Hand-over after the visit to the palletizing integrator

They build end-of-line cells for feed mills and packing halls and want a four-axis palletizing robot arm to fit to each customer's site. They expect ten a year. Gripper, fence and control cabinet are theirs.

What it has to do:
- Payload 50 kg, gripper included. Reach 1.9 m from the waist axis, to the nearest 0.1 m.
- Boxes and sacks must stay level all the way.
- Over the pallet, the tool face must get to any height from 300 to 1,300 mm above the floor, at any radius from 1.0 to 1.6 m.
- The waist swings at least 160° each way, as pallets stand on both sides and behind. The box turns at least 160° each way.
- 1,000 picks an hour over a 75° swing, two shifts a day.
- Repeatability ±1 mm.

What it has to fit:
- Gripper face to ISO 9409-1-80-6-M8, with a 50 mm recess and an 8 mm dowel.
- Concrete floor. The base gets a 1,000 mm square.
- Conveyors differ in height, so the standing height must be changeable per order without a new design.
- At most 700 kg, for the hoists on site.
- Three-phase 380 V, with no more than 10 kW of motors in all.

Surroundings: indoors, 5 to 40 °C, with grain and cardboard dust.

Safety: ISO 10218-1. They want mechanical stops on waist and arm that take a run at full speed with the payload. Parts that give way in such a crash may be replaced afterwards.

Price: they compare us with used robots. We need to build the arm, without cabinet, for about €30,000. They will accept a plain machine with its workings in the open, behind their fence.

**Design reasoning**

**What the pallet asks of the arm**

1. **Links of 850 mm.** Lower arm and forearm are both 850 long, and the tool axis lies 195 ahead of the wrist pivot. With the shoulder 10 behind the waist axis, that gives 850 + 850 + 195 − 10 = 1,885 mm. In the near, low corner of the pallet zone the forearm hangs 78° down; in the far, high corner it points 7° up. I allow 110° down and 15.5° up, and let the lower arm go 45° back and 90° forward.

2. **Heaviest case: lower arm level.** I estimate 28 kg for the wrist, 24 for the forearm, 28 for the levelling parts and 72 for the lower arm. The shoulder then holds 9.81 × (0.85 × 130 + 0.425 × 72) ≈ 1,380 N·m.

**Keeping the box level without another motor**

3. **Three parallelograms.** One drives the forearm from a crank at the shoulder. The other two carry the turret's attitude over a triangle at the elbow to the wrist. A powered pitch axis would add about 12 kg at the wrist. The shoulder could bear that, but it costs another motor and reducer. Over the travel, the lower levelling rod keeps a lever of at least 120 mm and the upper one 82 mm.

4. **Forearm motor at the shoulder.** At the elbow, its reducer and motor would add 45 kg, or 375 N·m. The shoulder would then hold 1,755 N·m, above the 1,568 its reducer is rated for. The price is a drive link and a controller that keeps crank and lower arm 30 to 165° apart, so that the loop never folds flat.

5. **Arm 35 mm off centre.** The two shoulder drives face each other through cheeks 222 apart. The offset leaves room for the 30 mm crank beside the 166 mm wide arm.

**Four drives, two reducer sizes**

6. **One large reducer for three axes.** This serves the price and the spares shelf. Outputs are limited by motor or reducer, whichever is less:

| Axis | Need, N·m | Continuous / peak | Speed |
|---|---|---|---|
| Waist, 2 kW | 390 kg·m² × 6.1 rad/s² ≈ 2,400 | 1,380 / 3,920 | 105°/s |
| Shoulder, 3 kW | 1,380 held + 110 × 9.2 ≈ 2,400 | 1,568 / 3,920 | 105°/s |
| Crank, 3 kW | 770 held + 62 × 9.2 ≈ 1,340 | 1,568 / 3,920 | 105°/s |
| Wrist, 1 kW | 2.2 × 19.5 ≈ 43 | 320 / 800 | 223°/s |

   The ramps last 0.3 s at the waist and 0.2 s elsewhere. The inertias are estimates at full reach, with a 600 × 400 mm box held at its middle. Waist and shoulder work above their continuous rating while they speed up, the shoulder because it has no balancer. The price asks for it, but at 1,000 picks an hour and full reach the waist's ramps alone come to 2,400 × √(4 × 0.3 / 3.6) ≈ 1,390 N·m root mean square, no better than its 1,380. The heating must be worked out for the real cycle before release, then tested; longer ramps would lower it.

7. **A second bearing for the lower arm.** The right foot sits on the shoulder reducer. The left foot runs on a sealed 22210 on a stub in the crank. The waist's peak over 165 mm between supports gives 3,920 / 0.165 ≈ 24 kN. The drive link's worst 70 kN (see 10) puts 70 × 96 / 165 ≈ 41 kN on it. Its static rating is 108 kN. The bearing floats 2 mm each way, so the reducers alone locate the arm.

**Plate where others would cast**

8. **Welded links.** At ten a year, patterns for castings would burden every machine. Turret, lower arm, crank and triangle are S355 plate, laser- or flame-cut. The lower arm is a closed box, because the waist twists it.

9. **Aluminium beyond the elbow.** Forearm and wrist body are 6061-T6. The forearm's plates weigh about 20 kg. In steel of the same thickness they would weigh 38 kg more and add 320 N·m, again too much for the shoulder. The forearm's bottom is 20 mm thick, as the elbow lugs' seams end on it.

10. **Drive link 25 × 35.** With crank and arm 165° apart, its lever is 215 × sin 165° = 56 mm. Peak torque then puts 70 kN into it, or 80 MPa. It would buckle at about 130 kN.

11. **Pivots with little play.** Elbow, wrist, triangle and both link ends have pairs of taper rollers. Ground spacers or shims set their preload. The levelling rods' eyes have sealed double-row ball bearings. Lip seals keep dust out of the taper bearings.

**Stopping a loaded arm at full speed**

12. **A sliding waist stop.** A swing of 160° each way leaves 40°, which is 101 mm of arc at the stop's radius of 145. A 36 mm pin and two 80 mm buffers need 196 mm. So the pin pushes a slider that is free for 33 mm each way, and then runs it into a buffer. The waist gets ±180°. The run carries about ½ × 390 × 1.84² ≈ 660 J; I estimate 45 kN.

13. **Polyurethane on the arm.** I estimate 67 kN at the forward shoulder stop, 30 kN at the rear one and 42 kN at the crank. Pads and buffers are changed after a crash. The wrist has no stop.

**A base for different sites**

14. **Four sawn legs.** The 860 mm square floor plate takes four M16 anchors. At full reach the arm's weight tips over the plate's edge with about 1,200 N·m, and braking a downward swing adds some 1,100. Base and turret hold only 397 × 9.81 × 0.43 ≈ 1,670, so it must be anchored. Standing height changes with the legs' saw length. The waist motor hangs 140 mm above the floor, but the pallet zone lets them be only 100 mm shorter: its far, high corner then asks 15.4° up of the forearm's 15.5°.

15. **Cables in the open.** They hang from the motors to the floor, and the wrist's power cable is clipped to the forearm. This is cheap and easy to reach, but the slack lies on the floor beside the base and partly within the arm's reach, where it drags and will wear. At 380 V, a worn cable can give a shock. The moving cables must run back along the arm and round the waist in a cable carrier, clear of the floor; its travel has to be worked out.

**Making**
- Steel plates: laser-cut, or flame-cut where thick; most are welded and stress-relieved. Reducer faces and bearing seats are cut afterwards, from outside.
- Aluminium plates: laser- or plasma-cut, welded, then bored.
- Pins, hubs, bushes, motor adapters and tool flange: turned. Bearing journals of the taper pivots are ground.
- Bought: motors with brakes and absolute encoders, reducers, bearings, seals, buffers, plugs.

**Assembly and service**
1. Anchor the pedestal. Build waist stop, reducer, flange and motor into its top, and screw that to the legs.
2. Screw on the turret and fit the right reducer.
3. Join crank and lower arm on the bench, lower them between the cheeks and push them onto that reducer. Fit the right motor, then the left reducer and motor.
4. Hang the forearm, then fit drive link, triangle and lower rod.
5. Hang the finished wrist and pin the upper rod.
6. Grease through the adapters' nipples and set the encoders at the zero marks, the waist's at its reference switch.

**Check against the brief**
- Payload 50 kg: met by peak torque at every axis; continuous heating is open (see 6).
- Reach: met to the nearest 0.1 m, at 1.88 m, with the forearm some 4° down, as the limit between crank and lower arm asks.
- Level box: met by the linkage; its accuracy is to be tested.
- Pallet zone: met at all four corners.
- Waist and box rotation: met by the axes, ±180° each, but missed by the cables, which drag as the waist turns (see 15); whether they follow it so far in a carrier is to be tested.
- 1,000 picks an hour: to be tested. Two swings take 2 × (75/105 + 0.3) ≈ 2.0 s of the 3.6 s. Whether lifts and gripping fit into the rest is still to be worked out.
- Two shifts: to be tested. The forearm's lugs reach 440 mm toward the wrist, so that their seams end where the forearm bends less. A torn seam would drop forearm and box, perhaps on a fitter. Seams that end 190 mm from the elbow would see an estimated 22 MPa of stress range against a limit of 23, which is thin. The bending falls at least as fast as the distance to the tool axis, which gives 22 × (1,045 − 440) / (1,045 − 190) ≈ 16 MPa, barely under the 23 / 1.35 ≈ 17 MPa of the usual margin. As that rests on an estimate, the seams' stress, and the limit for a whole life's picks, must be calculated before release. The longer lugs cost 1.2 kg. The lower arm's upper slot corners are the next place to watch; their stress and the reducers' life must be calculated too.
- ±1 mm: to be tested.
- Gripper face: met in threads, recess, dowel and the standard's 100 mm across. The face stands out 10 mm below the 136 mm collar that holds the grease plug; on a plain 136 mm flange, grippers could centre only in the recess. The 10 mm are still to be compared with the standard.
- Base: met, 860 mm square. The anchors' hold in the buyer's concrete, also in a crash, has yet to be calculated.
- Standing height: met by leg length, down to 100 mm shorter (see 14).
- Mass: met, estimated at 570 to 590 kg.
- Supply: met, 380 V and 9 kW.
- Dust and temperature: bearings and reducers are sealed, to be tested; the motors' dust class is not specified yet. Grain dust can explode: the buyer must say whether the robot stands in an explosion zone, as nothing on it is bought for one.
- ISO 10218-1 and the stops: missed while live cables drag and wear within the arm's reach (see 15). The stops are to be tested, with the buffers' real curves. Only the controller keeps the tool off the floor; the buyer has yet to confirm that their cabinet does so with a safety-rated limit.
- €30,000: not costed. Welded plate, one large reducer size, no balancer and no covers serve it; the cable carrier adds to it.

**Dragging cables**

The model below still has the cables on the floor, without their carrier. That holds up its release.

design.py (build123d, millimetres) builds the pieces and their assembly, and ends with product, the parts list, where each made piece names the folder of its shop programs. Its other words: bodies: what moves as one, the first standing still; joins: how the copies of a body hold; joints: a tree, each at 0 in the pose drawn; holds_by: the pair that keeps a setting, or hand, or load; stops: copies that meet at the end of a range; loops: pins that close a linkage; couples: gears, screws, belts and cables; followers: pushed along until they touch; cables: drawn only; order: each copy with the way it comes from, and how far; show: about six seconds of the product at work; stands: false if it is held, hung or bolted down; mounted: what a wall, door or bench holds; pushed: stays until it is moved on; yearly: how many are made in a year; spec: the ratings, loads, sizes and flows of such a product; drives: what moves each axis; tools: tool points with their payload; unit: two parts of one bought reducer or screw. Part 1 of 4:

FILE: design.py
"""Four-axis palletizing robot with three parallelograms, on a steel pedestal. Payload 50 kg, reach 1.9 m."""
import math
from types import SimpleNamespace as Sizes

from build123d import *


# ---------------------------------------------------------------- shop standards
LEAD = 0.5  # lead-in chamfer of seats, shaft ends and tapped holes
EDGE_BREAK = 0.4  # of the long cut edges that a hand meets
FIT = 0.04  # clearance of a slip fit, taken off the shaft
PRESS = 0.06  # interference of a press fit
SEAT_GRIP = 0.03  # a bearing's seat lies under its outer ring (N7)
LIGHT_SEAT_GRIP = 0.05  # the same in aluminium, which grows more when warm (P7)
JOURNAL_PLAY = 0.02  # a journal lies under its inner ring (g6), which slides on by hand
LIP_GRIP = 0.12  # how far a reducer's seal is stretched on its land, in seal widths
GROUND = 1  # what grinding both faces takes off a plate
FACED = 2  # what facing or spot-facing takes off a plate after welding
SPOT_PLAY = 2  # of a flange or ring in its spot face
MARK = 1.5  # depth of the V of a zero mark
WELD_GAP = 0.4  # play of a hub in the plate that it is welded into
DOWEL_ROOM = 2  # under a dowel, in the blind hole that keeps it in
DOWEL_FLOAT = 1  # of a clocking dowel, each way along its radial slot
DRILL_POINT = 118
PITCH = {5: 0.8, 6: 1, 8: 1.25, 10: 1.5, 12: 1.75, 16: 2, 20: 2.5}
CLEAR = {4: 4.5, 5: 5.5, 6: 6.6, 8: 9, 10: 11, 12: 13.5, 16: 17.5, 20: 22}
HEAD = {4: 7, 5: 8.5, 6: 10, 8: 13, 10: 16, 12: 18, 16: 24, 20: 30}
COUNTERBORE = {5: 10, 6: 11, 8: 15, 10: 18, 12: 20}
COUNTERSINK = 2.24  # ISO 10642 head, in thread diameters

# ---------------------------------------------------------------- skeleton
PEDESTAL_TURN = -23  # the pedestal's sides against the turret
SHOULDER_Y, SHOULDER_Z = 10, 755
ARM_X = 35  # middle plane of lower arm, forearm and wrist
ARM, LEAN = 850, 4.5  # lower arm, drive link and lower rod; forward lean
FOREARM, DROOP = ARM, 4  # forearm and upper rod; fall toward the wrist
CRANK = 215  # crank and forearm tail
LUG = (320, 150)  # lower rod's pins from shoulder and elbow: back, up
HORN = (-160, 200)  # upper rod's pins from elbow and wrist pivot: back, up
WRIST_AHEAD, PLATFORM_DROP = 195, 98  # wrist axis and platform face from the wrist pivot
PAYLOAD = 50
WAIST_LIMIT = 180
ARM_LIMITS = (45, 180)  # lower arm, from level behind
DROOP_LIMITS = (-15.5, 110)  # forearm, below level

# ---------------------------------------------------------------- pedestal
FLOOR, FLOOR_T, WINDOW, WINDOW_R = 860, 20, 340, 10
ANCHOR_CIRCLE, ANCHOR_HOLE, ANCHOR, ANCHOR_L, ANCHORS = 780, 20, 16, 55, 4
ANCHOR_WASHER, ANCHOR_WASHER_T, ANCHOR_NUT = 30, 3, (24, 14.8)
TOP, TOP_T, TOP_CLIP, TOP_EDGE = 560, 25 - GROUND, 100, 1.5
LEG_L, LEG_W, LEG_D, LEG_WALL, LEG_CORNER, LEG_OUT = 397, 120, 60, 5, 10, 295
PAD_T, PAD_SCREW, PAD_SCREW_L, PAD_SCREWS = 20 - FACED, 12, 30, [(-30, 0), (30, 0)]  # the pad closes the leg
PAD_VENT = 5  # the leg breathes by it while it is welded and stress-relieved
TOP_Z = FLOOR_T + LEG_L + PAD_T + TOP_T
LEG_ANGLES = (45, 135, 225, 315)
CHANNEL_L, CHANNEL_W, CHANNEL_H, CHANNEL_WALL, CHANNEL_AT = 150, 60, 45, 8, (-30, -175)
CHANNEL_SCREW, CHANNEL_SCREW_L, CHANNEL_THREAD, CHANNEL_SCREWS = 6, 20, 14, [(-55, 0), (55, 0)]
SWITCH, SWITCH_PITCH, SWITCH_L, SWITCH_X, SWITCH_GAP, SWITCH_HOLE, SWITCH_NUT = 12, 1, 60, -12, 2, 16, (15, 2.5)  # waist reference switch
EARTH_AT, EARTH_SCREW, EARTH_SCREW_L, EARTH_THREAD, EARTH_WASHER = (-150, 120), 6, 16, 14, (6.4, 12, 1.6)  # earth screw under the top
TERMINAL = Sizes(name="crimp ring terminal M6, yellow, 4-6 mm2", hole=6.4, ring=12, t=1, neck=13, barrel=5.6, barrel_l=6.2, sleeve=6.7, sleeve_l=13.5)

# ---------------------------------------------------------------- reducers and motors, along z from the reducer's output face
# Two-stage cycloidal reducers
LARGE = Sizes(name="cycloidal reducer size 160, 171 to 1, 1568 N m", ratio=171, rated=1568, peak=3920, grams=27000, case=240, flange=280, seat=92, length=112,
              bolts=260, screw=12, screw_l=90, washer=2, out_circle=144, out_screw=16, out_screw_l=110, pilot=60, pilot_h=5, dowel=10, dowel_at=78,
              bore=216, race=180, land=196, seal_w=10, front=14, bearing_w=16, disc_w=17, back=88, pin_circle=202, pin=6, throw=1.5,
              journal=22, cam=32, sun=18, planet=76.5, gear_w=10, post=28, centre=40, ring=222, cord=3, own_screws=2)
SMALL = Sizes(name="cycloidal reducer size 32, 121 to 1, 320 N m", ratio=121, rated=320, peak=800, grams=6500, case=145, flange=180, seat=59, length=75,
              bolts=162, screw=8, screw_l=50, washer=0, out_circle=84, out_screw=8, out_screw_l=70, pilot=40, pilot_h=4, dowel=6, dowel_at=50,
              bore=132, race=110, land=120, seal_w=6, front=11, bearing_w=10, disc_w=11, back=55, pin_circle=124, pin=4, throw=1,
              journal=13, cam=19, sun=13.5, planet=40.5, gear_w=7, post=16, centre=24, ring=138, cord=2, own_screws=0)
CASE_SCREWS, RING_PINS, CRANKSHAFTS, POST_SPREAD, CASE_BACK, MAIN_BALLS = 12, 40, 3, 13, 3, 30
OUTPUT_ANGLES = [60 + 120 * k + way * POST_SPREAD for k in range(CRANKSHAFTS) for way in (-1, 1)]
OWN_SCREW, OWN_THREAD = 6, 14  # they keep a large reducer in its seat while its adapter is off
# Servo motor flanges, pilot on bolt circle: 114.3 on 200, 110 on 145, 95 on 115
ARM_MOTOR = Sizes(name="AC servo motor 180 frame, 380 V 3 kW 14.3 N m, with 24 V brake, absolute encoder and thermal protector",
                  torque=14.3, top_rpm=3000, grams=dict(housing=6000, stator=4300, rotor=3150, bearing=330, brake=3600, encoder=70, tie=8),
                  frame=176, pilot=114.3, circle=200, screw=12, screw_l=35, flange_t=16, shaft=35, shaft_l=65, key=(10, 8, 50), end_screw=8,
                  seam=90, length=158, cap=80, cap_l=27, power_z=95, power_out=16, brake_z=132, tie=6, grooves=3, round_back=True)
WAIST_MOTOR = Sizes(name="AC servo motor 130 frame, 380 V 2 kW 9.5 N m, with 24 V brake, absolute encoder and thermal protector",
                    torque=9.5, top_rpm=3000, grams=dict(housing=3600, stator=3400, rotor=2100, bearing=110, brake=1400, encoder=70, tie=5),
                    frame=126, pilot=110, circle=145, screw=8, screw_l=30, flange_t=12, shaft=22, shaft_l=55, key=(6, 6, 32), end_screw=8,
                    seam=120, length=175, cap=80, cap_l=30, power_z=90, power_out=16, brake_z=145, tie=5, grooves=3, round_back=False)
WRIST_MOTOR = Sizes(name="AC servo motor 100 frame, 380 V 1 kW 3.2 N m, with 24 V brake, absolute encoder and thermal protector",
                    torque=3.2, top_rpm=4500, grams=dict(housing=2100, stator=1900, rotor=1200, bearing=70, brake=540, encoder=60, tie=2.6),
                    frame=100, pilot=95, circle=115, screw=8, screw_l=25, flange_t=10, shaft=19, shaft_l=40, key=(6, 6, 25), end_screw=5,
                    seam=110, length=152, cap=78, cap_l=41, power_z=75, power_out=32, brake_z=125, tie=4, grooves=5, round_back=False)
MOTOR_PILOT_H, MOTOR_SCREWS, MOTOR_OVERLOAD, EFFICIENCY = 3, 4, 3, 0.85
POWER_THREAD, POWER_SOCKET_L, POWER_PLUG, POWER_PLUG_L, POWER_BLOCK = 28, 12, 34, 70, 44
SIGNAL_THREAD, SIGNAL_SOCKET_L, SIGNAL_PLUG, SIGNAL_PLUG_L, SIGNAL_ELBOW = 12, 8, 17, 36, 30
# Adapters: seal is shaft, bore, width; it runs on the input gear's hub
ARM_DRIVE = Sizes(reducer=LARGE, motor=ARM_MOTOR, flange_t=25, length=85, neck=224, room=16, seal=(50, 72, 8), port=98, port_turn=180, end_screw_l=60, own_screw_l=50)
WAIST_DRIVE = Sizes(reducer=LARGE, motor=WAIST_MOTOR, flange_t=25, length=70, neck=170, room=10, seal=(40, 62, 7), port=74, port_turn=90, end_screw_l=55, own_screw_l=25)
WRIST_DRIVE = Sizes(reducer=SMALL, motor=WRIST_MOTOR, flange_t=20, length=59, neck=130, room=10, seal=(30, 47, 7), port=57.5, port_turn=90, end_screw_l=50)
# The case screws follow the reducer's own circle, close to the rim; they hold by friction, and the spigots locate
SPIGOT_H, SPIGOT_WALL, RECESS_H, SEAL_DEPTH, SEAL_SHOULDER = 5, 4, 5, 26, 4
PORT, PORT_PITCH, PORT_DEPTH = 8, 1, 12  # grease ports M8x1
# Grease goes in on the motor's side, through the discs and both main bearings, and out through the carrier and the piece on it
GREASE_WAY, GREASE_ANGLE, OUTLET_PLUG, OUTLET_PLUG_L = 5, 84, 10, 8
WEEP, WEEP_ANGLE, WEEP_DEPTH = 6, 20, 10  # lets out what passes the input seal before it reaches the motor
NIPPLE_THREAD, NIPPLE_AF, NIPPLE_HEX, DRAIN_THREAD, DRAIN_COLLAR, DRAIN_COLLAR_T = 5.5, 9, 3, 8, 12, 3
DRAIN_RING, GEAR_RINGS, RING_GASKET_T = (8.2, 11.5), {5: (5.2, 9), 8: (8.2, 14)}, 1  # copper rings: bore and outside, thickness
CASE_WASHER = (13, 20)  # hardened, between the large case screws and the aluminium
NIPPLE_HEAD = [(0, 0), (3, 0), (2.45, 1.4), (2.45, 2.8), (3.25, 3.8), (3.25, 4.9), (1.6, 7.5), (0, 7.5)]
WAIST_CASE_SCREW_L, WAIST_CASE_TURN, WRIST_CASE_TURN = 65, 135, 20

# ---------------------------------------------------------------- turret
TABLE, TABLE_T, WAIST_FLANGE_T = 400, 25 - FACED, 25 - GROUND
TABLE_CIRCLE, TABLE_SCREW, TABLE_SCREW_L = 360, 8, 30
TABLE_ANGLES = [a for a in range(6, 360, 12) if not 24 < a % 180 < 48 and not 132 < a % 180 < 156 and a not in (54, 66, 126)]  # none under cheeks, rings and stop block
DOG_ANGLE, DOG_L, DOG_AF, DOG_H = 222, 16, 13, 5.3  # the hexagon head that trips the reference switch
TABLE_DOWEL, TABLE_DOWELS = 10, [(-130, 0), (130, 0)]  # the first locates the turntable; the second stands in a slot and only clocks it
WAIST_Z = TOP_Z - TOP_T + LARGE.seat
TABLE_Z = WAIST_Z + WAIST_FLANGE_T + TABLE_T
CHEEK_OUT, CHEEK_T, CHEEK_R, CHEEK_FOOT, CHEEK_BROW, CHEEK_CORNER = 150, 40 - GROUND, 150, (-122, 120), 120, 30
CHEEK_THREAD = 22
CHEEK_TOE = 10  # the blend from a cheek's front edge into the turntable
CHEEK_LUG_R, CHEEK_THROAT = 45, 95  # the crank pin is drawn out under the lug
EYEBOLT, EYEBOLT_THREAD, EYEBOLT_ALONG = 16, 28, 45  # the robot is lifted by a DIN 580 eyebolt in each brow
RING, RING_BORE, RING_T, SPACER_T, SPACER_PLAY = 284, 244, 20, 27, 0.1
OUTPUT_X = CHEEK_OUT - FACED + SPACER_T - LARGE.seat
INDEX_L, INDEX_T, INDEX_UP, INDEX_SCREW, INDEX_SCREW_L, INDEX_THREAD, INDEX_PITCH = 85, 6, 72, 5, 16, 12, 32  # mastering plate on the right cheek
FLAG, FLAG_H, FLAG_ANGLE, FLAG_PITCH, FLAG_SCREW_L = 28, 22, 118, 14, 25  # mastering block on the crank
# Zero marks stand opposite each other with the lower arm at MASTER_ARM, the forearm level and the wrist as drawn
MASTER_ARM = 135

# ---------------------------------------------------------------- end stops
OVERRUN = 1  # how many degrees past its limit an axis meets its stop
# The polyurethane of waist, crank and shoulder takes up a run at full speed with the payload, before any two links meet; it is changed after such a crash
STOP_PIN, STOP_PIN_L, STOP_PIN_GRIP, STOP_HEAD, STOP_HEAD_H = 32, 23, 0.05, 36, 20  # pressed into waist flange and crank
# Waist: the pin pushes a slider along a rod, which leaves it half a turn each way, and then into a buffer. 660 J in 28 mm, 45 kN
WAIST_STOP_R, GUIDE_ANGLE, GUIDE_AT, GUIDE_UP, GUIDE, GUIDE_PLAY = 145, 135, 190, 33, 30, 0.03
SLIDER_L, SLIDER_H, SLIDER_WALL, SLIDER_NOSE, SLIDER_NOSE_W, SLIDER_CREST = 60, 65, 7, 66, 25, 33  # behind the crest its top is lower, for the switch's dog
SLIDER_BUSH = Sizes(name="wrapped composite bush 30 x 34 x 20", od=34, length=20, lead=0.4, joint=0.4)
WAIST_BUFFER, WAIST_BUFFER_BORE, WAIST_BUFFER_L = 60, 29.5, 80  # stretched onto the rod
POST_W, POST_T, POST_H, POST_SEAT, POST_PITCH, POST_SCREW, POST_SCREW_L, POST_THREAD, GUIDE_SCREW_L, GUIDE_THREAD = 70, 25, 68, 12, 46, 12, 40, 19, 35, 26
# Crank: the pin runs in the gap of the left ring, whose ends carry a steel-faced pad each. 200 J in 8 mm, 42 kN
CRANK_STOP_ANGLE, STOP_LOBE, RING_END_L, RING_END_RUN = -44, 30, 20, 32
CRANK_PAD = Sizes(length=50, width=24, height=50, base=8, face=12, at=148, gap=1, holes=[(0, -17), (0, 17)], screw=5, screw_l=20, thread=14)
# Shoulder, forward: the drive foot's spur meets a pad on a block on the right ring. 380 J in 11 mm, 67 kN
SHOULDER_PAD = Sizes(length=65, width=32, height=55, base=10, at=130, gap=9, holes=[(-7, 0), (7, 0)], screw=6, screw_l=40)
BLOCK_ANGLE, BLOCK_T, BLOCK_L, BLOCK_SPAN, BLOCK_BACK_SPAN, BLOCK_EAR_R = -15, 40, 32, (111, 163), (120, 148), 45
SPUR_L, SPUR_TIP, SPUR_ROOT, SPUR_R = 166, 14, 33, 4  # its root spans so many degrees of the foot
# Shoulder, backward: the arm's back meets a buffer on a square bar on the left cheek's lug. 340 J in 22 mm, 30 kN
STOP_BAR, STOP_BAR_L = 50, 128
BAR_BUFFER = Sizes(d=STOP_BAR, height=63, plate=3, stud=10, stud_l=15, thread=18)
# Two buffers on the arm's back keep the drive loop from folding through
BUFFER, TALL_BUFFER = (Sizes(d=32, height=height, plate=2, stud=8, stud_l=10) for height in (20, 40))

# ---------------------------------------------------------------- pivots
# Bearings, seals
PIVOT_BEARING = Sizes(name="taper roller bearing 32007, 35 x 62 x 18", bore=35, od=62, t=18, b=18, c=14, corner=1,
                      roller=6.25, rollers=21, raceway=16.83, lean=14.83, apex=-78.04, reach=89.5)
ELBOW_BEARING = Sizes(name="taper roller bearing 30208, 40 x 80 x 19.75", bore=40, od=80, t=19.75, b=18, c=16, corner=1.5,
                      roller=9.4, rollers=17, raceway=13.856, lean=11.992, apex=-131.026, reach=144.387)
PIVOT_SEAL, ELBOW_SEAL = (42, 62, 7), (50, 80, 8)
FORK_W, FORK_T = 130, 35  # over the forearm's lugs and prongs; each of them
HUB, HUB_W = 80, 56
HUB_CLIP = Sizes(name="bore circlip DIN 472 62 x 2, groove 65 x 2.15", t=2, groove=65, slot=2.15, back=5.5, lug=7.3, gap=8.1, hole=2.5)
HUB_RING = Sizes(name="shim ring 50 x 62 x 1, steel, DIN 988", bore=50, od=61.8, t=1)  # its outside is d12; one on each side of the circlip leaves the cages room
PIN, PIN_FLANGE, PIN_FLANGE_T, PIN_CIRCLE, PIN_SCREW, PIN_SCREW_L, PIN_THREAD, PIN_END, PIN_SCREWS = 42, 72, 6, 56, 6, 25, 21, 38, 4
PIN_LEAD, PIN_FILLET = 1, 0.8  # a pin's chamfers, and the fillet at its bearing's shoulder
CUP_BACK = HUB_CLIP.t / 2 + HUB_RING.t  # outer ring's back from the hub's middle
CONE_BACK = CUP_BACK + PIVOT_BEARING.t  # inner ring's back from the hub's middle
END_SCREW, END_SCREW_L, END_THREAD, BUSH_WEB, CAP_T, CAP_PILOT, SHIM_T = 10, 35, 26, 10, 14, 2, 5 - GROUND
CAP_GAP, CONE_SPACER, CONE_SPACER_PLAY, CONE_SPACER_T = 1, 40, 0.3, 2 * (CONE_BACK - PIVOT_BEARING.b)  # the spacer is the 32007's abutment: it lies inside the cages
ELBOW_PIN, ELBOW_FLANGE, ELBOW_FLANGE_T, ELBOW_CIRCLE, ELBOW_SCREW, ELBOW_END, ELBOW_SEAT = 50, 86, 8, 68, 12, 72, 29
ELBOW_CUP = FORK_W / 2 - ELBOW_SEAT  # outer ring's back from the arm's middle
ELBOW_CONE = ELBOW_CUP + ELBOW_BEARING.t
ELBOW_TUBE, ELBOW_TUBE_BORE = 80, 70  # the bore is the 30208's abutment: it clears the cage, and leaves the cup an edge for a drift
PILOT_BEARING, ROD_BEARING = (50, 90, 28), (20, 42, 16)  # sealed spherical roller 22210, and sealed double-row 3004
PILOT_CAP, PILOT_CAP_T, PILOT_CAP_BORE, PILOT_CIRCLE, PILOT_SCREW_L = 124, 10, 70, 110, 35
STUB_COLLAR, STUB_SHOULDER, STUB_END = 68, 58, 7
STUB_CLIP = Sizes(name="shaft circlip DIN 471 50 x 2, groove 47 x 2.15", t=2, groove=47, slot=2.15, back=5.1, lug=6.9, gap=6.3, hole=2.5)
ROD_CLIP = Sizes(name="bore circlip DIN 472 42 x 1.75, groove 44.5 x 1.85", t=1.75, groove=44.5, slot=1.85, back=4.1, lug=5.9, gap=7.1, hole=2.5)
ROD_T, ROD_W, ROD_EYE, ROD_FLAT, ROD_BLEND, ROD_GAP, ROD_LIP_BORE = 25, 30, 28, 12, 40, 5, 36
ROD_NECK, ROD_HEAD, ROD_HEAD_T, ROD_PILOT, ROD_PIN_SEAT, ROD_SCREW, ROD_SCREW_L = 26, 36, 11, 6, 7, 10, 55
ROD_OFFSET = ROD_EYE - ROD_W / 2  # the lower rod's bar lies flush with the back of its eyes, clear of the left adapter at the forward stop
ROD_SPACER_L = ROD_GAP + (ROD_T - ROD_BEARING[2]) / 2
ROD_BOSS, ROD_BOSS_L, ROD_THREAD = 50, 85, 28  # the lower rod stands off cheek and triangle on two bosses
PIVOT_BORE, PILOT_BORE, ROD_BORE = (od - SEAT_GRIP for od in (PIVOT_BEARING.od, PILOT_BEARING[1], ROD_BEARING[1]))
WRIST_BORE, ELBOW_BORE = (b.od - LIGHT_SEAT_GRIP for b in (PIVOT_BEARING, ELBOW_BEARING))
PIVOT_JOURNAL, ELBOW_JOURNAL, PILOT_JOURNAL = (d - JOURNAL_PLAY for d in (PIVOT_BEARING.bore, ELBOW_BEARING.bore, PILOT_BEARING[0]))
PILOT_FLOAT = 2  # each way: the reducers locate arm and crank, and the pilot bearing floats on its stub by what welding leaves

# ---------------------------------------------------------------- links; in their side views x points back and y up
PLATE = 10
ARM_W, ARM_D, ARM_STEP, ARM_SKIRT, ARM_FRONT_GAP = 166, 124, 205, 110, 78
# The back lies sunk between the sides, clear of the drive link, and slopes to the front under the forearm's tail
ARM_BACK, ARM_KNEE, ARM_SLOPE = 26, 525, 18
LOW_BUFFER, HIGH_BUFFER = (188, -35), 103  # for the crank's boss: up the arm and across it; for the link's upper hub: up the slope
ARM_SLOTS, ARM_SLOT_W, SLOT_R = [(345, 485), (620, 733)], 32, 4
FOOT_T, FOOT_R, PILOT_FOOT_T, PILOT_FOOT_R = 35, 92, 25, 88
FOOT_BACK, FOOT_BLEND, FOOT_FACE_END = 45, 30, 130  # the feet's rear edge, and how far up the drive foot is faced
# The drive foot runs up into the box, where front and back tie it to both sides; below, both plates run out on it in gussets
FOOT_TOP, FOOT_TURN, GUSSET_TOE = 310, 60, 4  # the carrier's holes are turned clear of the gussets
FRONT_GUSSET, BACK_GUSSET = (14, 70, 20), (36, 35, 30)  # width, lower end, radius
DIAPHRAGM_HOLE, DIAPHRAGMS = 36, (FOOT_TOP, ARM_KNEE - 2 * PLATE)
EAR_T, EAR_R, EAR_L, EAR_TAPER, EAR_PLAY = 30, 52, 105, 55, 4
EAR_IN = FORK_W / 2 + EAR_PLAY
CRANK_T, CRANK_HUB_R, CRANK_FLAT, CRANK_END_R = 30, 100, 98, 48
CRANK_BOSS, CRANK_BOSS_L, CRANK_RIB_END, CRANK_RIB_R = HUB, 55, (98, -45), 14  # carries the crank pin up to the drive link, and runs on as a rib
LINK_T, LINK_W, LINK_END_W, LINK_FLARE = 25, 35, 44, 80
LINK_FLAT = 46  # so far from each hub's middle its ends have flats for the vises
BEAM_H, BEAM_RISE, BEAM_BACK, BEAM_TOP_T, BEAM_BEND, PRONG_L = 96, 56, 88, 6, 60, 70
BEAM_BOTTOM_T = 20  # it carries the lugs, whose seams end on it
BEAM_SLOT, BEAM_SLOT_FIRST, BEAM_SLOT_PITCH, BEAM_SLOTS, BEAM_SLOT_UP = (130, 32), 135, 250, 3, 42
LUG_NOSE, LUG_THROAT, TAIL_R = (-440, 34), (-62, 26), 40  # the lugs' seams end well toward the wrist, where the forearm bends less
CLIP_AT, CLIP_SCREW, CLIP_SCREW_L = (-738, 96), 5, 10  # P-clip for the wrist's power cable
CLIP_TURN = 50  # its eye leans toward the plug, so that the cable bends on 3.5 diameters or more over the forearm's range
CLIP_REACH, CLIP_END, CLIP_W, CLIP_T, CLIP_LINER, CLIP_RUN, CLIP_ARC = 14, 20, 12, 0.8, 1.5, 6.2, 290
TRIANGLE_T, TRIANGLE_HUB_R, TRIANGLE_EYE_R, TRIANGLE_HOLLOWS, TRIANGLE_HOLE, TRIANGLE_HOLE_AT = 30, 54, 30, (260, 1600, 750), 56, (-10, 118)
PLATFORM, PLATFORM_T, PLATFORM_THREAD = 240, 55, 17
WALL_IN, WALL_T, WALL_TOP, WALL_BACK, WALL_TOE, RIM_START = 95, 20, 29, -78, -235, -30
WALL_SLOPE, WALL_RADII = (-122, -154), (12, 50)  # the right wall falls to its rim between these
HORN_T, HORN_R, HORN_KNEE, HORN_WAIST = 25, 28, -22, (-205, 20)
RIB_L, RIB_TOP, RIB_FOOT, RIB_BELOW = 150, 20, 10, 34
WEB_T, WEB_DROP, WEB_EYE_R, TENON, TENON_UP, TENON_PLAY = 45, 70, 50, 60, -25, 4
TOOL, TOOL_T, TOOL_FACE, TOOL_FACE_H = 136, 28, 100, 10  # the gripper's face stands out below the collar that holds the grease plug
TOOL_CIRCLE, TOOL_SCREW, TOOL_SCREWS, TOOL_RECESS, TOOL_RECESS_H, TOOL_DOWEL, TOOL_DOWEL_ANGLE, TOOL_BORE = 80, 8, 6, 50, 6, 8, 120, 30  # threads, recess and dowel of ISO 9409-1-80-6-M8
POWER_CABLE, BRAKE_CABLE, ENCODER_CABLE, SWITCH_CABLE, EARTH_CABLE = 13, 6, 7, 5, 5
BATTERY, BATTERY_AT = (26, 22, 50), (195, -1150, 865)
TURRET_COIL, WRIST_COIL = (-960, -520), (-400, -1080)  # the slack of the moving cables lies on the floor
CONNECTOR, CONNECTOR_AT, CONNECTOR_TURN = (90, 150, 70), (-800, -1030), 72


def polar(r, angle, centre=(0, 0)):
    return (centre[0] + r * math.cos(math.radians(angle)), centre[1] + r * math.sin(math.radians(angle)))


def ring_of(circle, count, start=0):
    return [polar(circle / 2, start + 360 * k / count) for k in range(count)]


# The forearm's box runs from above the elbow down to the wrist pivot, which lies in the middle of its height.
BEAM_TILT = math.degrees(math.asin((BEAM_RISE + BEAM_H / 2) / FOREARM))
NOSE = polar(FOREARM, 180 - BEAM_TILT)
TAIL_TILT = math.degrees(math.asin((BEAM_RISE - TAIL_R) / CRANK))
TAIL = polar(CRANK, TAIL_TILT)
BEAM_ANGLE = DROOP + BEAM_TILT
CRANK_ANGLE = BEAM_ANGLE + TAIL_TILT
SHOULDER = (SHOULDER_Y, SHOULDER_Z)
ELBOW = polar(ARM, 90 + LEAN, SHOULDER)
WRIST = polar(FOREARM, 180 + DROOP, ELBOW)
CRANK_END, TAIL_END = polar(CRANK, CRANK_ANGLE, SHOULDER), polar(CRANK, CRANK_ANGLE, ELBOW)
LUG_LOW, LUG_HIGH = ((p[0] + LUG[0], p[1] + LUG[1]) for p in (SHOULDER, ELBOW))
HORN_BACK, HORN_FRONT = ((p[0] + HORN[0], p[1] + HORN[1]) for p in (ELBOW, WRIST))
TOOL_Y, PLATFORM_Z = WRIST[0] - WRIST_AHEAD, WRIST[1] - PLATFORM_DROP
WRIST_OUT = -FACED - SMALL.seat  # the wrist reducer's output face from the platform's top
ARM_LEFT, ARM_RIGHT = ARM_X - ARM_W / 2, ARM_X + ARM_W / 2
CHEEK_IN = CHEEK_OUT - CHEEK_T
TRIANGLE_X = HUB_W / 2 - CHEEK_OUT  # middle of the triangle's hub
CRANK_FACE = CRANK_T - OUTPUT_X
FOOT_FACE = FOOT_T - FACED
FOOT_IN = OUTPUT_X - FOOT_FACE
PIN_SPOT, ELBOW_SPOT, CHEEK_SPOT, PLATFORM_SPOT = (d + SPOT_PLAY for d in (PIN_FLANGE, ELBOW_FLANGE, RING, SMALL.flange))
FORK_FACE = FORK_W / 2 - FACED
LEVEL_CRANK = CRANK_ANGLE - DROOP  # with the forearm level
# The crank's pin meets a pad in the middle of its face, so far round from the pad's own middle
PAD_REACH = (CRANK_PAD.height + STOP_HEAD) / 2
PAD_SPREAD = math.degrees(math.atan2(PAD_REACH, CRANK_PAD.at))
CRANK_STOP = polar(math.hypot(PAD_REACH, CRANK_PAD.at), CRANK_STOP_ANGLE)
WAIST_STOP = polar(WAIST_STOP_R, PEDESTAL_TURN + GUIDE_ANGLE + WAIST_LIMIT)
SLIDE = round(polar(WAIST_STOP_R, OVERRUN)[1] + (STOP_HEAD + SLIDER_NOSE_W) / 2)  # the slider's free way to each side
POST_FACE = SLIDER_L / 2 + SLIDE + WAIST_BUFFER_L
POST_HOLES = [(-POST_PITCH / 2, 0), (POST_PITCH / 2, 0)]
TOP_POST_HOLES = [polar(way * (POST_FACE + POST_T / 2), GUIDE_ANGLE + 90, polar(GUIDE_AT + x, GUIDE_ANGLE)) for way in (-1, 1) for x, _ in POST_HOLES]
PLATFORM_HOLES = ring_of(SMALL.bolts, CASE_SCREWS, WRIST_CASE_TURN)
PIN_HOLES, ELBOW_HOLES, PILOT_HOLES = (ring_of(c, PIN_SCREWS, 45) for c in (PIN_CIRCLE, ELBOW_CIRCLE, PILOT_CIRCLE))
TABLE_HOLES = [polar(TABLE_CIRCLE / 2, a) for a in TABLE_ANGLES]
DOG = polar(TABLE_CIRCLE / 2, DOG_ANGLE)
TOP_SCREWS = [polar(x, a + 90, polar(LEG_OUT, a)) for a in LEG_ANGLES for x, _ in PAD_SCREWS]
TOP_CASE_HOLES = ring_of(LARGE.bolts, CASE_SCREWS, WAIST_CASE_TURN)
TOP_CHANNEL_HOLES = [(CHANNEL_AT[0] + x, CHANNEL_AT[1] + y) for x, y in CHANNEL_SCREWS]
SWITCH_AT = (CHANNEL_AT[0] + SWITCH_X, CHANNEL_AT[1])
INDEX_HOLES = [(0, -INDEX_PITCH / 2), (0, INDEX_PITCH / 2)]
# The shoulder's marks lie where the arm's front face crosses the index plate's face: so far up the arm, and so far above the axis
INDEX_FOOT = polar(ARM_D / 2, MASTER_ARM + 90)
ARM_MARK = (-RING / 2 - INDEX_T - INDEX_FOOT[0]) / math.cos(math.radians(MASTER_ARM))
INDEX_MARK = polar(ARM_MARK, MASTER_ARM, INDEX_FOOT)[1]
FLAG_HOLES = [(0, -FLAG_PITCH / 2), (0, FLAG_PITCH / 2)]
CLIP_EYE_Z, CLIP_LEGS = POWER_CABLE / 2 + CLIP_LINER + CLIP_T, 2 * CLIP_T + 0.2
TOOL_HOLES, TOOL_DOWEL_AT = ring_of(TOOL_CIRCLE, TOOL_SCREWS, 30), polar(TOOL_CIRCLE / 2, TOOL_DOWEL_ANGLE)
UP, DOWN = (Align.CENTER, Align.CENTER, Align.MIN), (Align.CENTER, Align.CENTER, Align.MAX)


# ================================================================ features
def on_top(z, *points):
    return Locations(*[(x, y, z) for x, y in points or [(0, 0)]])


def on_bottom(z, *points):
    return Locations(*[Location((x, y, z), (180, 0, 0)) for x, y in points or [(0, 0)]])


def plain(d, depth):
    Cylinder(d / 2, depth, align=DOWN, mode=Mode.SUBTRACT)


def lead_in(d, size=LEAD):
    Cone(d / 2, d / 2 + size, size, align=DOWN, mode=Mode.SUBTRACT)


def seat(d, depth):
    plain(d, depth)
    lead_in(d)


def point_height(d):
    return d / 2 / math.tan(math.radians(DRILL_POINT / 2))


def drilled(d, depth):
    plain(d, depth)
    with Locations((0, 0, -depth)):
        Cone(0, d / 2, point_height(d), align=DOWN, mode=Mode.SUBTRACT)


def spot_faced(spot, d, thickness):
    plain(spot, FACED)
    with on_top(-FACED):
        seat(d, thickness)


def tapped_blind(m, depth):
    seat(m, depth)
    drilled(m - PITCH[m], depth + 3 * PITCH[m])


def dowel_hole(d):
    lead_in(d)
    drilled(d, d + DOWEL_ROOM)


def dowel_slot(d, depth):
    """The room of a slot along x under z = 0: as wide as the dowel, with a lead-in all round."""
    with BuildPart(mode=Mode.PRIVATE) as room:
        with BuildSketch():
            SlotCenterToCenter(2 * DOWEL_FLOAT, d + 2 * LEAD)
        extrude(amount=-LEAD, taper=45)
        with BuildSketch():
            SlotCenterToCenter(2 * DOWEL_FLOAT, d)
        extrude(amount=-depth)
    return room.part


def counterbored(m, depth):
    plain(CLEAR[m], depth)
    plain(COUNTERBORE[m], m)


def countersunk(m, depth):
    plain(CLEAR[m], depth)
    lead_in(CLEAR[m], (COUNTERSINK * m - CLEAR[m]) / 2)


def through_seat(d, thickness, *points):
    with on_top(thickness, *points):
        seat(d, thickness)
    with on_bottom(0, *points):
        lead_in(d)


def zero_mark(length):
    """A V groove along x, in the face at z = 0."""
    Box(length, MARK * math.sqrt(2), MARK * math.sqrt(2), rotation=(45, 0, 0), mode=Mode.SUBTRACT)


def on_edge(point, angle, z):
    """A place on a plate's edge, whose face looks toward angle; its x runs through the plate."""
    return Location(Plane((*point, z), (0, 0, 1), (*polar(1, angle), 0)))


def output_holes(r, turn=0):
    return [polar(r.out_circle / 2, turn + a) for a in OUTPUT_ANGLES]


def own_holes(r, turn=0):
    return ring_of(r.bolts, r.own_screws, turn + 180 / CASE_SCREWS)


def outlet(r, rim, face, thickness, way, turn=0, boss=0):
    """A piece on a carrier: its screws and dowel, and where the grease leaves it: the hole that meets the carrier's, and the port on the rim with its depth. A boss stands out below the rim."""
    angle = turn + way * GREASE_ANGLE
    return Sizes(screws=output_holes(r, turn), dowel=polar(r.dowel_at, turn), turn=turn, slot_depth=r.pilot_h + DOWEL_ROOM, hole=polar(r.dowel_at, angle), hole_depth=(thickness - boss) / 2,
                 port=on_edge(polar(rim, angle), angle, (thickness + boss) / 2), port_depth=rim - r.dowel_at, reducer=r, face=face, thickness=thickness)


def output_face(out):
    """What a reducer's carrier is screwed to: six tapped holes, a radial slot and the grease outlet. The pilot centres the piece; the dowel in the slot only clocks it."""
    r, face, z = out.reducer, out.face, out.thickness if out.face is on_top else 0
    with face(z, *out.screws):
        seat(r.out_screw, out.thickness)
    slot = dowel_slot(r.dowel, out.slot_depth)
    with Locations(Rot(0, 0, out.turn)), face(z, (r.dowel_at, 0)):
        add(slot, mode=Mode.SUBTRACT)
    with face(z, out.hole):
        drilled(GREASE_WAY, out.hole_depth)
    with Locations(out.port):
        seat(OUTLET_PLUG, PORT_DEPTH)
        drilled(OUTLET_PLUG - PORT_PITCH, out.port_depth)


OUTLETS = WAIST_OUTLET, FOOT_OUTLET, CRANK_OUTLET, TOOL_OUTLET = (
    outlet(LARGE, TABLE / 2, on_bottom, WAIST_FLANGE_T, 1), outlet(LARGE, FOOT_R, on_top, FOOT_FACE, -1, FOOT_TURN),
    outlet(LARGE, CRANK_HUB_R, on_bottom, CRANK_T, -1), outlet(SMALL, TOOL / 2, on_top, TOOL_T, 1, boss=TOOL_FACE_H))


def section(outside, inside=(), lead=LEAD, fillets=()):
    """Half section of a round piece about z. Each step is (diameter, from z, to z); outer corners are chamfered, and fillets names inner ones (diameter, z)."""
    points = [(d / 2, z) for d, *ends in outside for z in ends]
    points += [(d / 2, z) for d, *ends in inside for z in ends][::-1] or [(0, points[-1][1]), (0, points[0][1])]
    corners = []
    for a, b, c in zip(points[-1:] + points, points, points[1:] + points[:1]):
        before, after = Vector(*a) - Vector(*b), Vector(*c) - Vector(*b)
        if lead and b[0] and after.cross(before).Z > 0 and min(before.length, after.length) > 2 * lead:
            corners += [Vector(*b) + way.normalized() * lead for way in (before, after)]
        else:
            corners.append(Vector(*b))
    with BuildSketch(Plane.XZ) as half:
        Polygon(*corners, align=None)
        for d, z in fillets:
            fillet(half.vertices().sort_by_distance((d / 2, z, 0))[0], PIN_FILLET)
    return half.sketch


def outline(*corners):
    """A plate's outline through corners (x, y) or (x, y, radius), counter-clockwise."""
    with BuildSketch() as plate:
        Polygon(*[c[:2] for c in corners], align=None)
        for corner in corners:
            if len(corner) > 2:
                fillet(plate.vertices().sort_by_distance((*corner[:2], 0))[0], corner[2])
    return plate.sketch


def tangent(point, centre, r, way):
    """Where a line from point touches a circle; way is 1 or -1 for the one side or the other."""
    dx, dy = point[0] - centre[0], point[1] - centre[1]
    return polar(r, math.degrees(math.atan2(dy, dx) + way * math.acos(r / math.hypot(dx, dy))), centre)


def band(a, ra, b, rb):
    """The four points at which the outer tangents of two circles touch them, counter-clockwise."""
    along = math.degrees(math.atan2(b[1] - a[1], b[0] - a[0]))
    spread = math.degrees(math.acos((ra - rb) / math.dist(a, b)))
    return polar(ra, along - spread, a), polar(rb, along - spread, b), polar(rb, along + spread, b), polar(ra, along + spread, a)


def hollow(a, ra, b, rb, radius):
    """Centre of the arc that touches two circles from outside, on the right of the way from a to b."""
    da, db, d = ra + radius, rb + radius, math.dist(a, b)
    return polar(da, math.degrees(math.atan2(b[1] - a[1], b[0] - a[0]) - math.acos((da * da + d * d - db * db) / (2 * da * d))), a)


def toward(a, b, length):
    return polar(length, math.degrees(math.atan2(b[1] - a[1], b[0] - a[0])), a)


# ================================================================ pedestal
def floor_plate_outline():
    with BuildSketch() as plate:
        RectangleRounded(FLOOR, FLOOR, 3)
        RectangleRounded(WINDOW, WINDOW, WINDOW_R, mode=Mode.SUBTRACT)
    return plate.sketch


def make_floor_plate():
    with BuildPart() as plate:
        extrude(floor_plate_outline(), FLOOR_T)
        with on_top(FLOOR_T, *ring_of(ANCHOR_CIRCLE, ANCHORS)):
            plain(ANCHOR_HOLE, FLOOR_T)
    return plate.part


def make_leg():
    with BuildPart() as leg:
        with BuildSketch():
            RectangleRounded(LEG_W, LEG_D, LEG_CORNER)
            RectangleRounded(LEG_W - 2 * LEG_WALL, LEG_D - 2 * LEG_WALL, LEG_CORNER - LEG_WALL, mode=Mode.SUBTRACT)
        extrude(amount=LEG_L)
    return leg.part


def make_leg_pad():
    with BuildPart() as pad:
        with BuildSketch():
            RectangleRounded(LEG_W, LEG_D, LEG_CORNER)
        extrude(amount=PAD_T)
        with on_top(PAD_T, *PAD_SCREWS):
            seat(PAD_SCREW, PAD_T)
        with on_top(PAD_T):
            plain(PAD_VENT, PAD_T)
    return pad.part


def pedestal_top_outline():
    with BuildSketch() as top:
        Rectangle(TOP, TOP)
        chamfer(top.vertices(), TOP_CLIP)
    return top.sketch


TOP_OWN_HOLES = own_holes(LARGE, WAIST_CASE_TURN - 360 / CASE_SCREWS)


def make_pedestal_top():
    with BuildPart() as top:
        extrude(pedestal_top_outline(), TOP_T)
        chamfer(top.edges().group_by(Axis.Z)[-1], TOP_EDGE)
        through_seat(LARGE.case, TOP_T)
        with on_bottom(0, *TOP_CASE_HOLES):
            seat(LARGE.screw, TOP_T)
        with on_top(TOP_T, *TOP_SCREWS):
            counterbored(PAD_SCREW, TOP_T)
        with on_top(TOP_T, *TOP_CHANNEL_HOLES):
            tapped_blind(CHANNEL_SCREW, CHANNEL_THREAD)
        with on_top(TOP_T, SWITCH_AT):
            plain(SWITCH_HOLE, TOP_T)
        with on_bottom(0, EARTH_AT):
            tapped_blind(EARTH_SCREW, EARTH_THREAD)
        with on_bottom(0, *TOP_OWN_HOLES):
            tapped_blind(OWN_SCREW, OWN_THREAD)
        with on_top(TOP_T, *TOP_POST_HOLES):
            plain(CLEAR[POST_SCREW], TOP_T)
    return top.part


SLIDER_BODY = SLIDER_BUSH.od / 2 + SLIDER_WALL
GUIDE_END = POST_FACE + POST_SEAT
POST_FOOT = Location((0, -GUIDE_UP, POST_T / 2), (90, 0, 0))


def make_stop_slider():
    """About its rod, with y up and its nose toward the waist axis; its sole, just clear of the pedestal, keeps it from turning."""
    end = SLIDER_L / 2
    with BuildPart() as slider:
        Box(2 * SLIDER_BODY, SLIDER_H, SLIDER_L)
        Box(SLIDER_NOSE, SLIDER_H, SLIDER_NOSE_W, align=(Align.MAX, Align.CENTER, Align.CENTER))
        with Locations((-SLIDER_CREST, SLIDER_BODY)):
            Box(SLIDER_NOSE, SLIDER_H, SLIDER_L, align=(Align.MIN, Align.MIN, Align.CENTER), mode=Mode.SUBTRACT)
        with on_top(end):
            seat(SLIDER_BUSH.od, SLIDER_L)
        with on_bottom(-end):
            lead_in(SLIDER_BUSH.od)
    return slider.part


def make_stop_rod():
    with BuildPart() as rod:
        revolve(section([(GUIDE - GUIDE_PLAY, -GUIDE_END, GUIDE_END)], lead=PIN_LEAD), Axis.Z)
        for face, z in ((on_top, GUIDE_END), (on_bottom, -GUIDE_END)):
            with face(z):
                tapped_blind(POST_SCREW, GUIDE_THREAD)
    return rod.part


def make_stop_post():
    """Its buffer lies on z = 0. The rod ties both posts together, so that they share a blow."""
    with BuildPart() as post:
        with Locations((0, -GUIDE_UP)):
            Box(POST_W, POST_H, POST_T, align=(Align.CENTER, Align.MIN, Align.MIN))
        with on_bottom(0):
            seat(GUIDE, POST_SEAT)
            plain(CLEAR[POST_SCREW], POST_T)
        with Locations(POST_FOOT), Locations(*POST_HOLES):
            tapped_blind(POST_SCREW, POST_THREAD)
    return post.part


def make_stop_pin():
    with BuildPart() as pin:
        revolve(section([(STOP_PIN + STOP_PIN_GRIP, -STOP_PIN_L, 0), (STOP_HEAD, 0, STOP_HEAD_H)]), Axis.Z)
    return pin.part


def make_switch_channel():
    with BuildPart() as channel:
        Box(CHANNEL_L, CHANNEL_W, CHANNEL_H, align=UP)
        with on_top(CHANNEL_WALL):
            Box(CHANNEL_L, CHANNEL_W - 2 * CHANNEL_WALL, CHANNEL_H, align=UP, mode=Mode.SUBTRACT)
        with on_top(CHANNEL_WALL, *CHANNEL_SCREWS):
            plain(CLEAR[CHANNEL_SCREW], CHANNEL_WALL)
        with on_top(CHANNEL_WALL, (SWITCH_X, 0)):
            plain(SWITCH, CHANNEL_WALL)
    return channel.part


# ================================================================ turret
def make_waist_flange():
    with BuildPart() as flange:
        Cylinder(TABLE / 2, WAIST_FLANGE_T, align=UP)
        through_seat(LARGE.pilot, WAIST_FLANGE_T)
        output_face(WAIST_OUTLET)
        with on_bottom(0, WAIST_STOP):
            seat(STOP_PIN, WAIST_FLANGE_T)
        with on_top(WAIST_FLANGE_T, *TABLE_HOLES, DOG):
            seat(TABLE_SCREW, WAIST_FLANGE_T)
        with on_top(WAIST_FLANGE_T, *TABLE_DOWELS):
            dowel_hole(TABLE_DOWEL)
    return flange.part


def make_turntable():
    slot = dowel_slot(TABLE_DOWEL, TABLE_T)
    with BuildPart() as table:
        Cylinder(TABLE / 2, TABLE_T, align=UP)
        with on_top(TABLE_T, *TABLE_HOLES):
            counterbored(TABLE_SCREW, TABLE_T)
        with on_bottom(0, TABLE_DOWELS[0]):
            seat(TABLE_DOWEL, TABLE_T)
        with on_bottom(0, TABLE_DOWELS[1]):
            add(slot, mode=Mode.SUBTRACT)
    return table.part


BROW = (-CHEEK_R, CHEEK_BROW)
CROWN = tangent(BROW, (0, 0), CHEEK_R, -1)
EYEBOLT_SEAT = on_edge(toward(BROW, CROWN, EYEBOLT_ALONG), math.degrees(math.atan2(*CROWN[::-1])), CHEEK_T / 2)


def cheek_outline(lug):
    """About the shoulder axis: a square brow in front, and behind it a round head or the levelling lug."""
    low = TABLE_Z - SHOULDER_Z
    toe, front, back = (CHEEK_FOOT[0] - CHEEK_TOE, low), (CHEEK_FOOT[0], low + CHEEK_TOE), (CHEEK_FOOT[1], low)
    chin, nape = tangent(front, (0, 0), CHEEK_R, -1), tangent(back, (0, 0), CHEEK_R, 1)
    with BuildSketch() as cheek:
        Circle(CHEEK_R)
        add(outline(toe, back, nape, CROWN, (*BROW, CHEEK_CORNER), (-CHEEK_R, 0), chin, (*front, CHEEK_TOE)))
        if lug:
            throat = hollow((0, 0), CHEEK_R, LUG, CHEEK_LUG_R, CHEEK_THROAT)
            Polygon((0, 0), toward((0, 0), throat, CHEEK_R), toward(LUG, throat, CHEEK_LUG_R), LUG, *band((0, 0), CHEEK_R, LUG, CHEEK_LUG_R)[2:], align=None)
            with Locations(throat):
                Circle(CHEEK_THROAT, mode=Mode.SUBTRACT)
            with Locations(LUG):
                Circle(CHEEK_LUG_R)
    return cheek.sketch


def rod_pin_seat(thickness):
    drilled(ROD_BEARING[0], ROD_PIN_SEAT)
    lead_in(ROD_BEARING[0])
    plain(ROD_SCREW, thickness)


RIGHT_OWN_HOLES, LEFT_OWN_HOLES = own_holes(LARGE, -90), own_holes(LARGE, -90 - 360 / CASE_SCREWS)


def cheek(lug, outside, z, spot_z, own):
    """Spot-faced for the spacer ring, which sets the reducer square and the width over both."""
    with BuildPart() as plate:
        extrude(cheek_outline(lug), CHEEK_T)
        with outside(z):
            spot_faced(CHEEK_SPOT, LARGE.case, CHEEK_T)
        with outside(spot_z, *ring_of(LARGE.bolts, CASE_SCREWS)):
            seat(LARGE.screw, CHEEK_THREAD)
            plain(LARGE.screw - PITCH[LARGE.screw], CHEEK_T)
        with outside(spot_z, *own):
            tapped_blind(OWN_SCREW, OWN_THREAD)
        with Locations(EYEBOLT_SEAT):
            tapped_blind(EYEBOLT, EYEBOLT_THREAD)
    return plate.part


def make_right_cheek():
    return cheek(False, on_top, CHEEK_T, CHEEK_T - FACED, RIGHT_OWN_HOLES)


def make_left_cheek():
    return cheek(True, on_bottom, 0, FACED, LEFT_OWN_HOLES)


# The middles of the crank's two pads, and the way in which the pin runs into each
CRANK_PADS = [(LEVEL_CRANK + CRANK_STOP_ANGLE + limit + way * (OVERRUN + PAD_SPREAD), way) for limit, way in zip(DROOP_LIMITS, (-1, 1))]


def ring_end_point(angle, way, out, behind):
    """From the middle of a pad's seat."""
    return polar(CRANK_PAD.height / 2 + behind, angle + way * 90, polar(CRANK_PAD.at + out, angle))


RING_SEATS = [on_edge(ring_end_point(angle, way, 0, 0), angle - way * 90, CRANK_PAD.gap + CRANK_PAD.width / 2) for angle, way in CRANK_PADS]

def left_ring_outline():
    """Open behind, for the crank's stop pin."""
    half, (low, high) = CRANK_PAD.length / 2, CRANK_PADS
    with BuildSketch() as ring:
        Circle(RING / 2)
        for angle, way in CRANK_PADS:
            corners = [(0, 0), *[ring_end_point(angle, way, half, behind) for behind in (0, RING_END_L)], polar(RING / 2, angle + way * RING_END_RUN)]
            Polygon(*corners[::way], align=None)
        Polygon((0, 0), *[ring_end_point(*low, out, 0) for out in (-2 * half, RING)], polar(2 * RING, (low[0] + high[0]) / 2),
                *[ring_end_point(*high, out, 0) for out in (RING, -2 * half)], align=None, mode=Mode.SUBTRACT)
        Circle(RING_BORE / 2, mode=Mode.SUBTRACT)
        with PolarLocations(RING_BORE / 2, 1, LEVEL_CRANK + FLAG_ANGLE):  # the crank's zero mark
            RegularPolygon(MARK, 4, mode=Mode.SUBTRACT)
    return ring.sketch


def make_left_cheek_ring():
    with BuildPart() as ring:
        extrude(left_ring_outline(), RING_T)
        with Locations(*RING_SEATS), Locations(*CRANK_PAD.holes):
            tapped_blind(CRANK_PAD.screw, CRANK_PAD.thread)
    return ring.part


def right_ring_outline():
    brow = (-RING / 2, INDEX_UP + INDEX_L / 2)
    with BuildSketch() as ring:
        Circle(RING / 2)
        Polygon((-RING / 2, 0), (0, 0), tangent(brow, (0, 0), RING / 2, -1), brow, align=None)
        with Locations(Rot(0, 0, BLOCK_ANGLE) * Pos(sum(BLOCK_SPAN) / 2, SHOULDER_PAD.height + BLOCK_L / 2)):
            Circle(BLOCK_EAR_R)
        Circle(RING_BORE / 2, mode=Mode.SUBTRACT)
    return ring.sketch


INDEX_SEAT = on_edge((-RING / 2, INDEX_UP), 180, RING_T / 2)


def make_right_cheek_ring():
    with BuildPart() as ring:
        extrude(right_ring_outline(), RING_T)
        with Locations(INDEX_SEAT), Locations(*INDEX_HOLES):
            tapped_blind(INDEX_SCREW, INDEX_THREAD)
    return ring.part


# The block is drawn about the shoulder axis, and its pad's face lies on x, where the spur meets it
BLOCK_SEAT, BLOCK_BACK = (on_edge((SHOULDER_PAD.at, SHOULDER_PAD.height + y), angle, BLOCK_T - SHOULDER_PAD.gap - SHOULDER_PAD.width / 2) for y, angle in ((0, -90), (BLOCK_L, 90)))
SPUR_ANGLE = BLOCK_ANGLE - ARM_LIMITS[1] - OVERRUN + 90  # in the lower arm's side view
BAR_SEAT = on_edge((0, STOP_BAR / 2), 90, STOP_BAR_L - BAR_BUFFER.d / 2)


def stop_block_outline():
    """Its back is narrower, to clear the drive link's hub and the foot's rear edge."""
    seat_y = SHOULDER_PAD.height
    return outline(*[(x, seat_y) for x in BLOCK_SPAN], *[(x, seat_y + BLOCK_L) for x in BLOCK_BACK_SPAN[::-1]])


def make_stop_block():
    with BuildPart() as block:
        extrude(stop_block_outline(), BLOCK_T)
        with Locations(BLOCK_BACK), Locations(*SHOULDER_PAD.holes):
            plain(CLEAR[SHOULDER_PAD.screw], BLOCK_L)
    return block.part


def make_stop_bar():
    with BuildPart() as bar:
        Box(STOP_BAR, STOP_BAR, STOP_BAR_L, align=UP)
        with Locations(BAR_SEAT):
            tapped_blind(BAR_BUFFER.stud, BAR_BUFFER.thread)
    return bar.part


def index_plate_outline():
    with BuildSketch() as plate:
        RectangleRounded(RING_T, INDEX_L, 2)
        with Locations((-RING_T / 2, INDEX_MARK - INDEX_UP)):  # the shoulder's zero mark
            RegularPolygon(MARK, 4, mode=Mode.SUBTRACT)
    return plate.sketch


def make_index_plate():
    with BuildPart() as plate:
        extrude(index_plate_outline(), INDEX_T)
        with on_top(INDEX_T, *INDEX_HOLES):
            countersunk(INDEX_SCREW, INDEX_T)
    return plate.part


def make_spacer_ring():
    """Rides on the reducer's case as that goes into the cheek."""
    with BuildPart() as ring:
        revolve(section([(RING, 0, SPACER_T)], [(LARGE.case + SPACER_PLAY, 0, SPACER_T)]), Axis.Z)
        with on_top(SPACER_T, *ring_of(LARGE.bolts, CASE_SCREWS)):
            plain(CLEAR[LARGE.screw], SPACER_T)
        with on_top(SPACER_T, *own_holes(LARGE)):
            plain(CLEAR[OWN_SCREW], SPACER_T)
    return ring.part


# ================================================================ motor adapters
def motor_holes(m):
    return ring_of(m.circle, MOTOR_SCREWS, 45)


def motor_thread(m):
    return m.screw_l - m.flange_t + 2 * PITCH[m.screw]


def ports(drive):
    """Nipple and drain; where the axis lies level, the drain is at the bottom."""
    return ring_of(2 * drive.port, 2, drive.port_turn)


def weep_hole(drive):
    return on_edge(polar(drive.neck / 2, WEEP_ANGLE), WEEP_ANGLE, drive.length - WEEP_DEPTH)


def adapter(drive):
    """Stands on the reducer's back at z = 0 and takes the motor at its top."""
    r, m, top = drive.reducer, drive.motor, drive.length
    room = min(r.bore - 2 * SPIGOT_WALL, 2 * drive.port + 2 * PORT)
    seal_z = top - SEAL_DEPTH
    with BuildPart() as part:
        revolve(section([(r.bore - FIT, -SPIGOT_H, 0), (r.flange, 0, drive.flange_t), (drive.neck, drive.flange_t, top)],
                        [(room, -SPIGOT_H, drive.room), (drive.seal[1] - 2 * SEAL_SHOULDER, drive.room, seal_z),
                         (drive.seal[1], seal_z, top - RECESS_H), (m.pilot, top - RECESS_H, top)]), Axis.Z)
        with on_top(drive.flange_t, *ring_of(r.bolts, CASE_SCREWS)):
            plain(CLEAR[r.screw], drive.flange_t)
        with on_top(top, *motor_holes(m)):
            tapped_blind(m.screw, motor_thread(m))
        with on_top(top, *ports(drive)):
            seat(PORT, PORT_DEPTH)
            plain(PORT - PORT_PITCH, top - drive.room)
        with Locations(weep_hole(drive)):
            plain(WEEP, drive.neck / 2)
    return part.part


def make_arm_adapter():
    return adapter(ARM_DRIVE)


def make_waist_adapter():
    return adapter(WAIST_DRIVE)


def make_wrist_adapter():
    return adapter(WRIST_DRIVE)


# ================================================================ lower arm, about the shoulder axis
def make_arm_side():
    front, back = PLATE - ARM_D / 2, ARM_D / 2
    with BuildPart() as side:
        with BuildSketch():
            add(outline((front, ARM_STEP), (FOOT_BACK, ARM_STEP), (back, ARM_STEP + back - FOOT_BACK), (back, ARM - EAR_L), (front, ARM - EAR_L)))
            for low, high in ARM_SLOTS:
                with Locations((0, (low + high) / 2)):
                    RectangleRounded(ARM_SLOT_W, high - low, SLOT_R, mode=Mode.SUBTRACT)
        extrude(amount=PLATE)
    return side.part


def gusset(width, end, radius):
    """Corners (across, up) by which a plate's lower edge runs out on the drive foot."""
    return [(FOOT_IN - width, ARM_SKIRT, radius), (FOOT_IN - GUSSET_TOE, end), (FOOT_IN, end)]


def make_arm_front():
    """Steps in below, to pass the right cheek, and above, between the ears."""
    left, right, neck, top = ARM_X - EAR_IN, ARM_X + EAR_IN, ARM - EAR_L, ARM - ARM_FRONT_GAP
    with BuildPart() as front:
        with BuildSketch():
            add(outline((ARM_LEFT, ARM_SKIRT), *gusset(*FRONT_GUSSET), (FOOT_IN, ARM_SKIRT), (OUTPUT_X, ARM_SKIRT), (OUTPUT_X, ARM_STEP), (ARM_RIGHT, ARM_STEP),
                        (ARM_RIGHT, neck), (right, neck), (right, top), (left, top), (left, neck), (ARM_LEFT, neck)))
            with Locations((OUTPUT_X, ARM_MARK)):  # the shoulder's zero mark
                RegularPolygon(MARK, 4, mode=Mode.SUBTRACT)
        extrude(amount=PLATE)
    return front.part


BOX_W, BOX_D = ARM_W - 2 * PLATE, ARM_BACK + ARM_D / 2 - 2 * PLATE  # inside the arm's box
SLOPE_L = BOX_D / math.sin(math.radians(ARM_SLOPE))
ACROSS = Location(Plane((0, 0, 0), (0, 0, 1), (-1, 0, 0)))  # in a side view: a plate that faces forward, its x to the right
BACK_SEATS = [on_edge((ARM_BACK, LOW_BUFFER[0]), 0, LOW_BUFFER[1]), on_edge(polar(HIGH_BUFFER, 90 + ARM_SLOPE, (ARM_BACK, ARM_KNEE)), ARM_SLOPE, 0)]


def arm_back_corners(top):
    """Across and up: it stands between the feet, and is slotted for the drive foot."""
    left, right, pilot, foot_out = ARM_LEFT + PLATE, ARM_RIGHT - PLATE, ARM_LEFT + PILOT_FOOT_T, FOOT_IN + FOOT_T
    return [(left, top), (left, ARM_STEP), (pilot, ARM_STEP), (pilot, ARM_SKIRT), *gusset(*BACK_GUSSET), (FOOT_IN, FOOT_TOP),
            (foot_out, FOOT_TOP), (foot_out, ARM_STEP), (right, ARM_STEP), (right, top)]


def make_arm_back():
    """Closes the box from between the feet up to the ears, and carries the buffers that keep the drive loop from folding."""
    knee = (ARM_BACK - PLATE, ARM_KNEE - PLATE * math.tan(math.radians(ARM_SLOPE / 2)))
    tip = polar(SLOPE_L, 90 + ARM_SLOPE, knee)
    with BuildPart() as back:
        extrude(outline((knee[0], 0), (ARM_BACK, 0), (ARM_BACK, ARM_KNEE, 2 * PLATE), polar(PLATE, ARM_SLOPE, tip), tip, (*knee, PLATE)), BOX_W / 2, both=True)
        extrude(outline(*arm_back_corners(ARM)).moved(Pos(0, 0, -ARM_X) * ACROSS), ARM_D, both=True, mode=Mode.INTERSECT)
        with Locations(*BACK_SEATS):
            seat(BUFFER.stud, PLATE)
    return back.part


def make_arm_diaphragm():
    with BuildPart() as diaphragm:
        Box(BOX_W, BOX_D, PLATE, align=UP)
        with on_top(PLATE):
            plain(DIAPHRAGM_HOLE, PLATE)
    return diaphragm.part
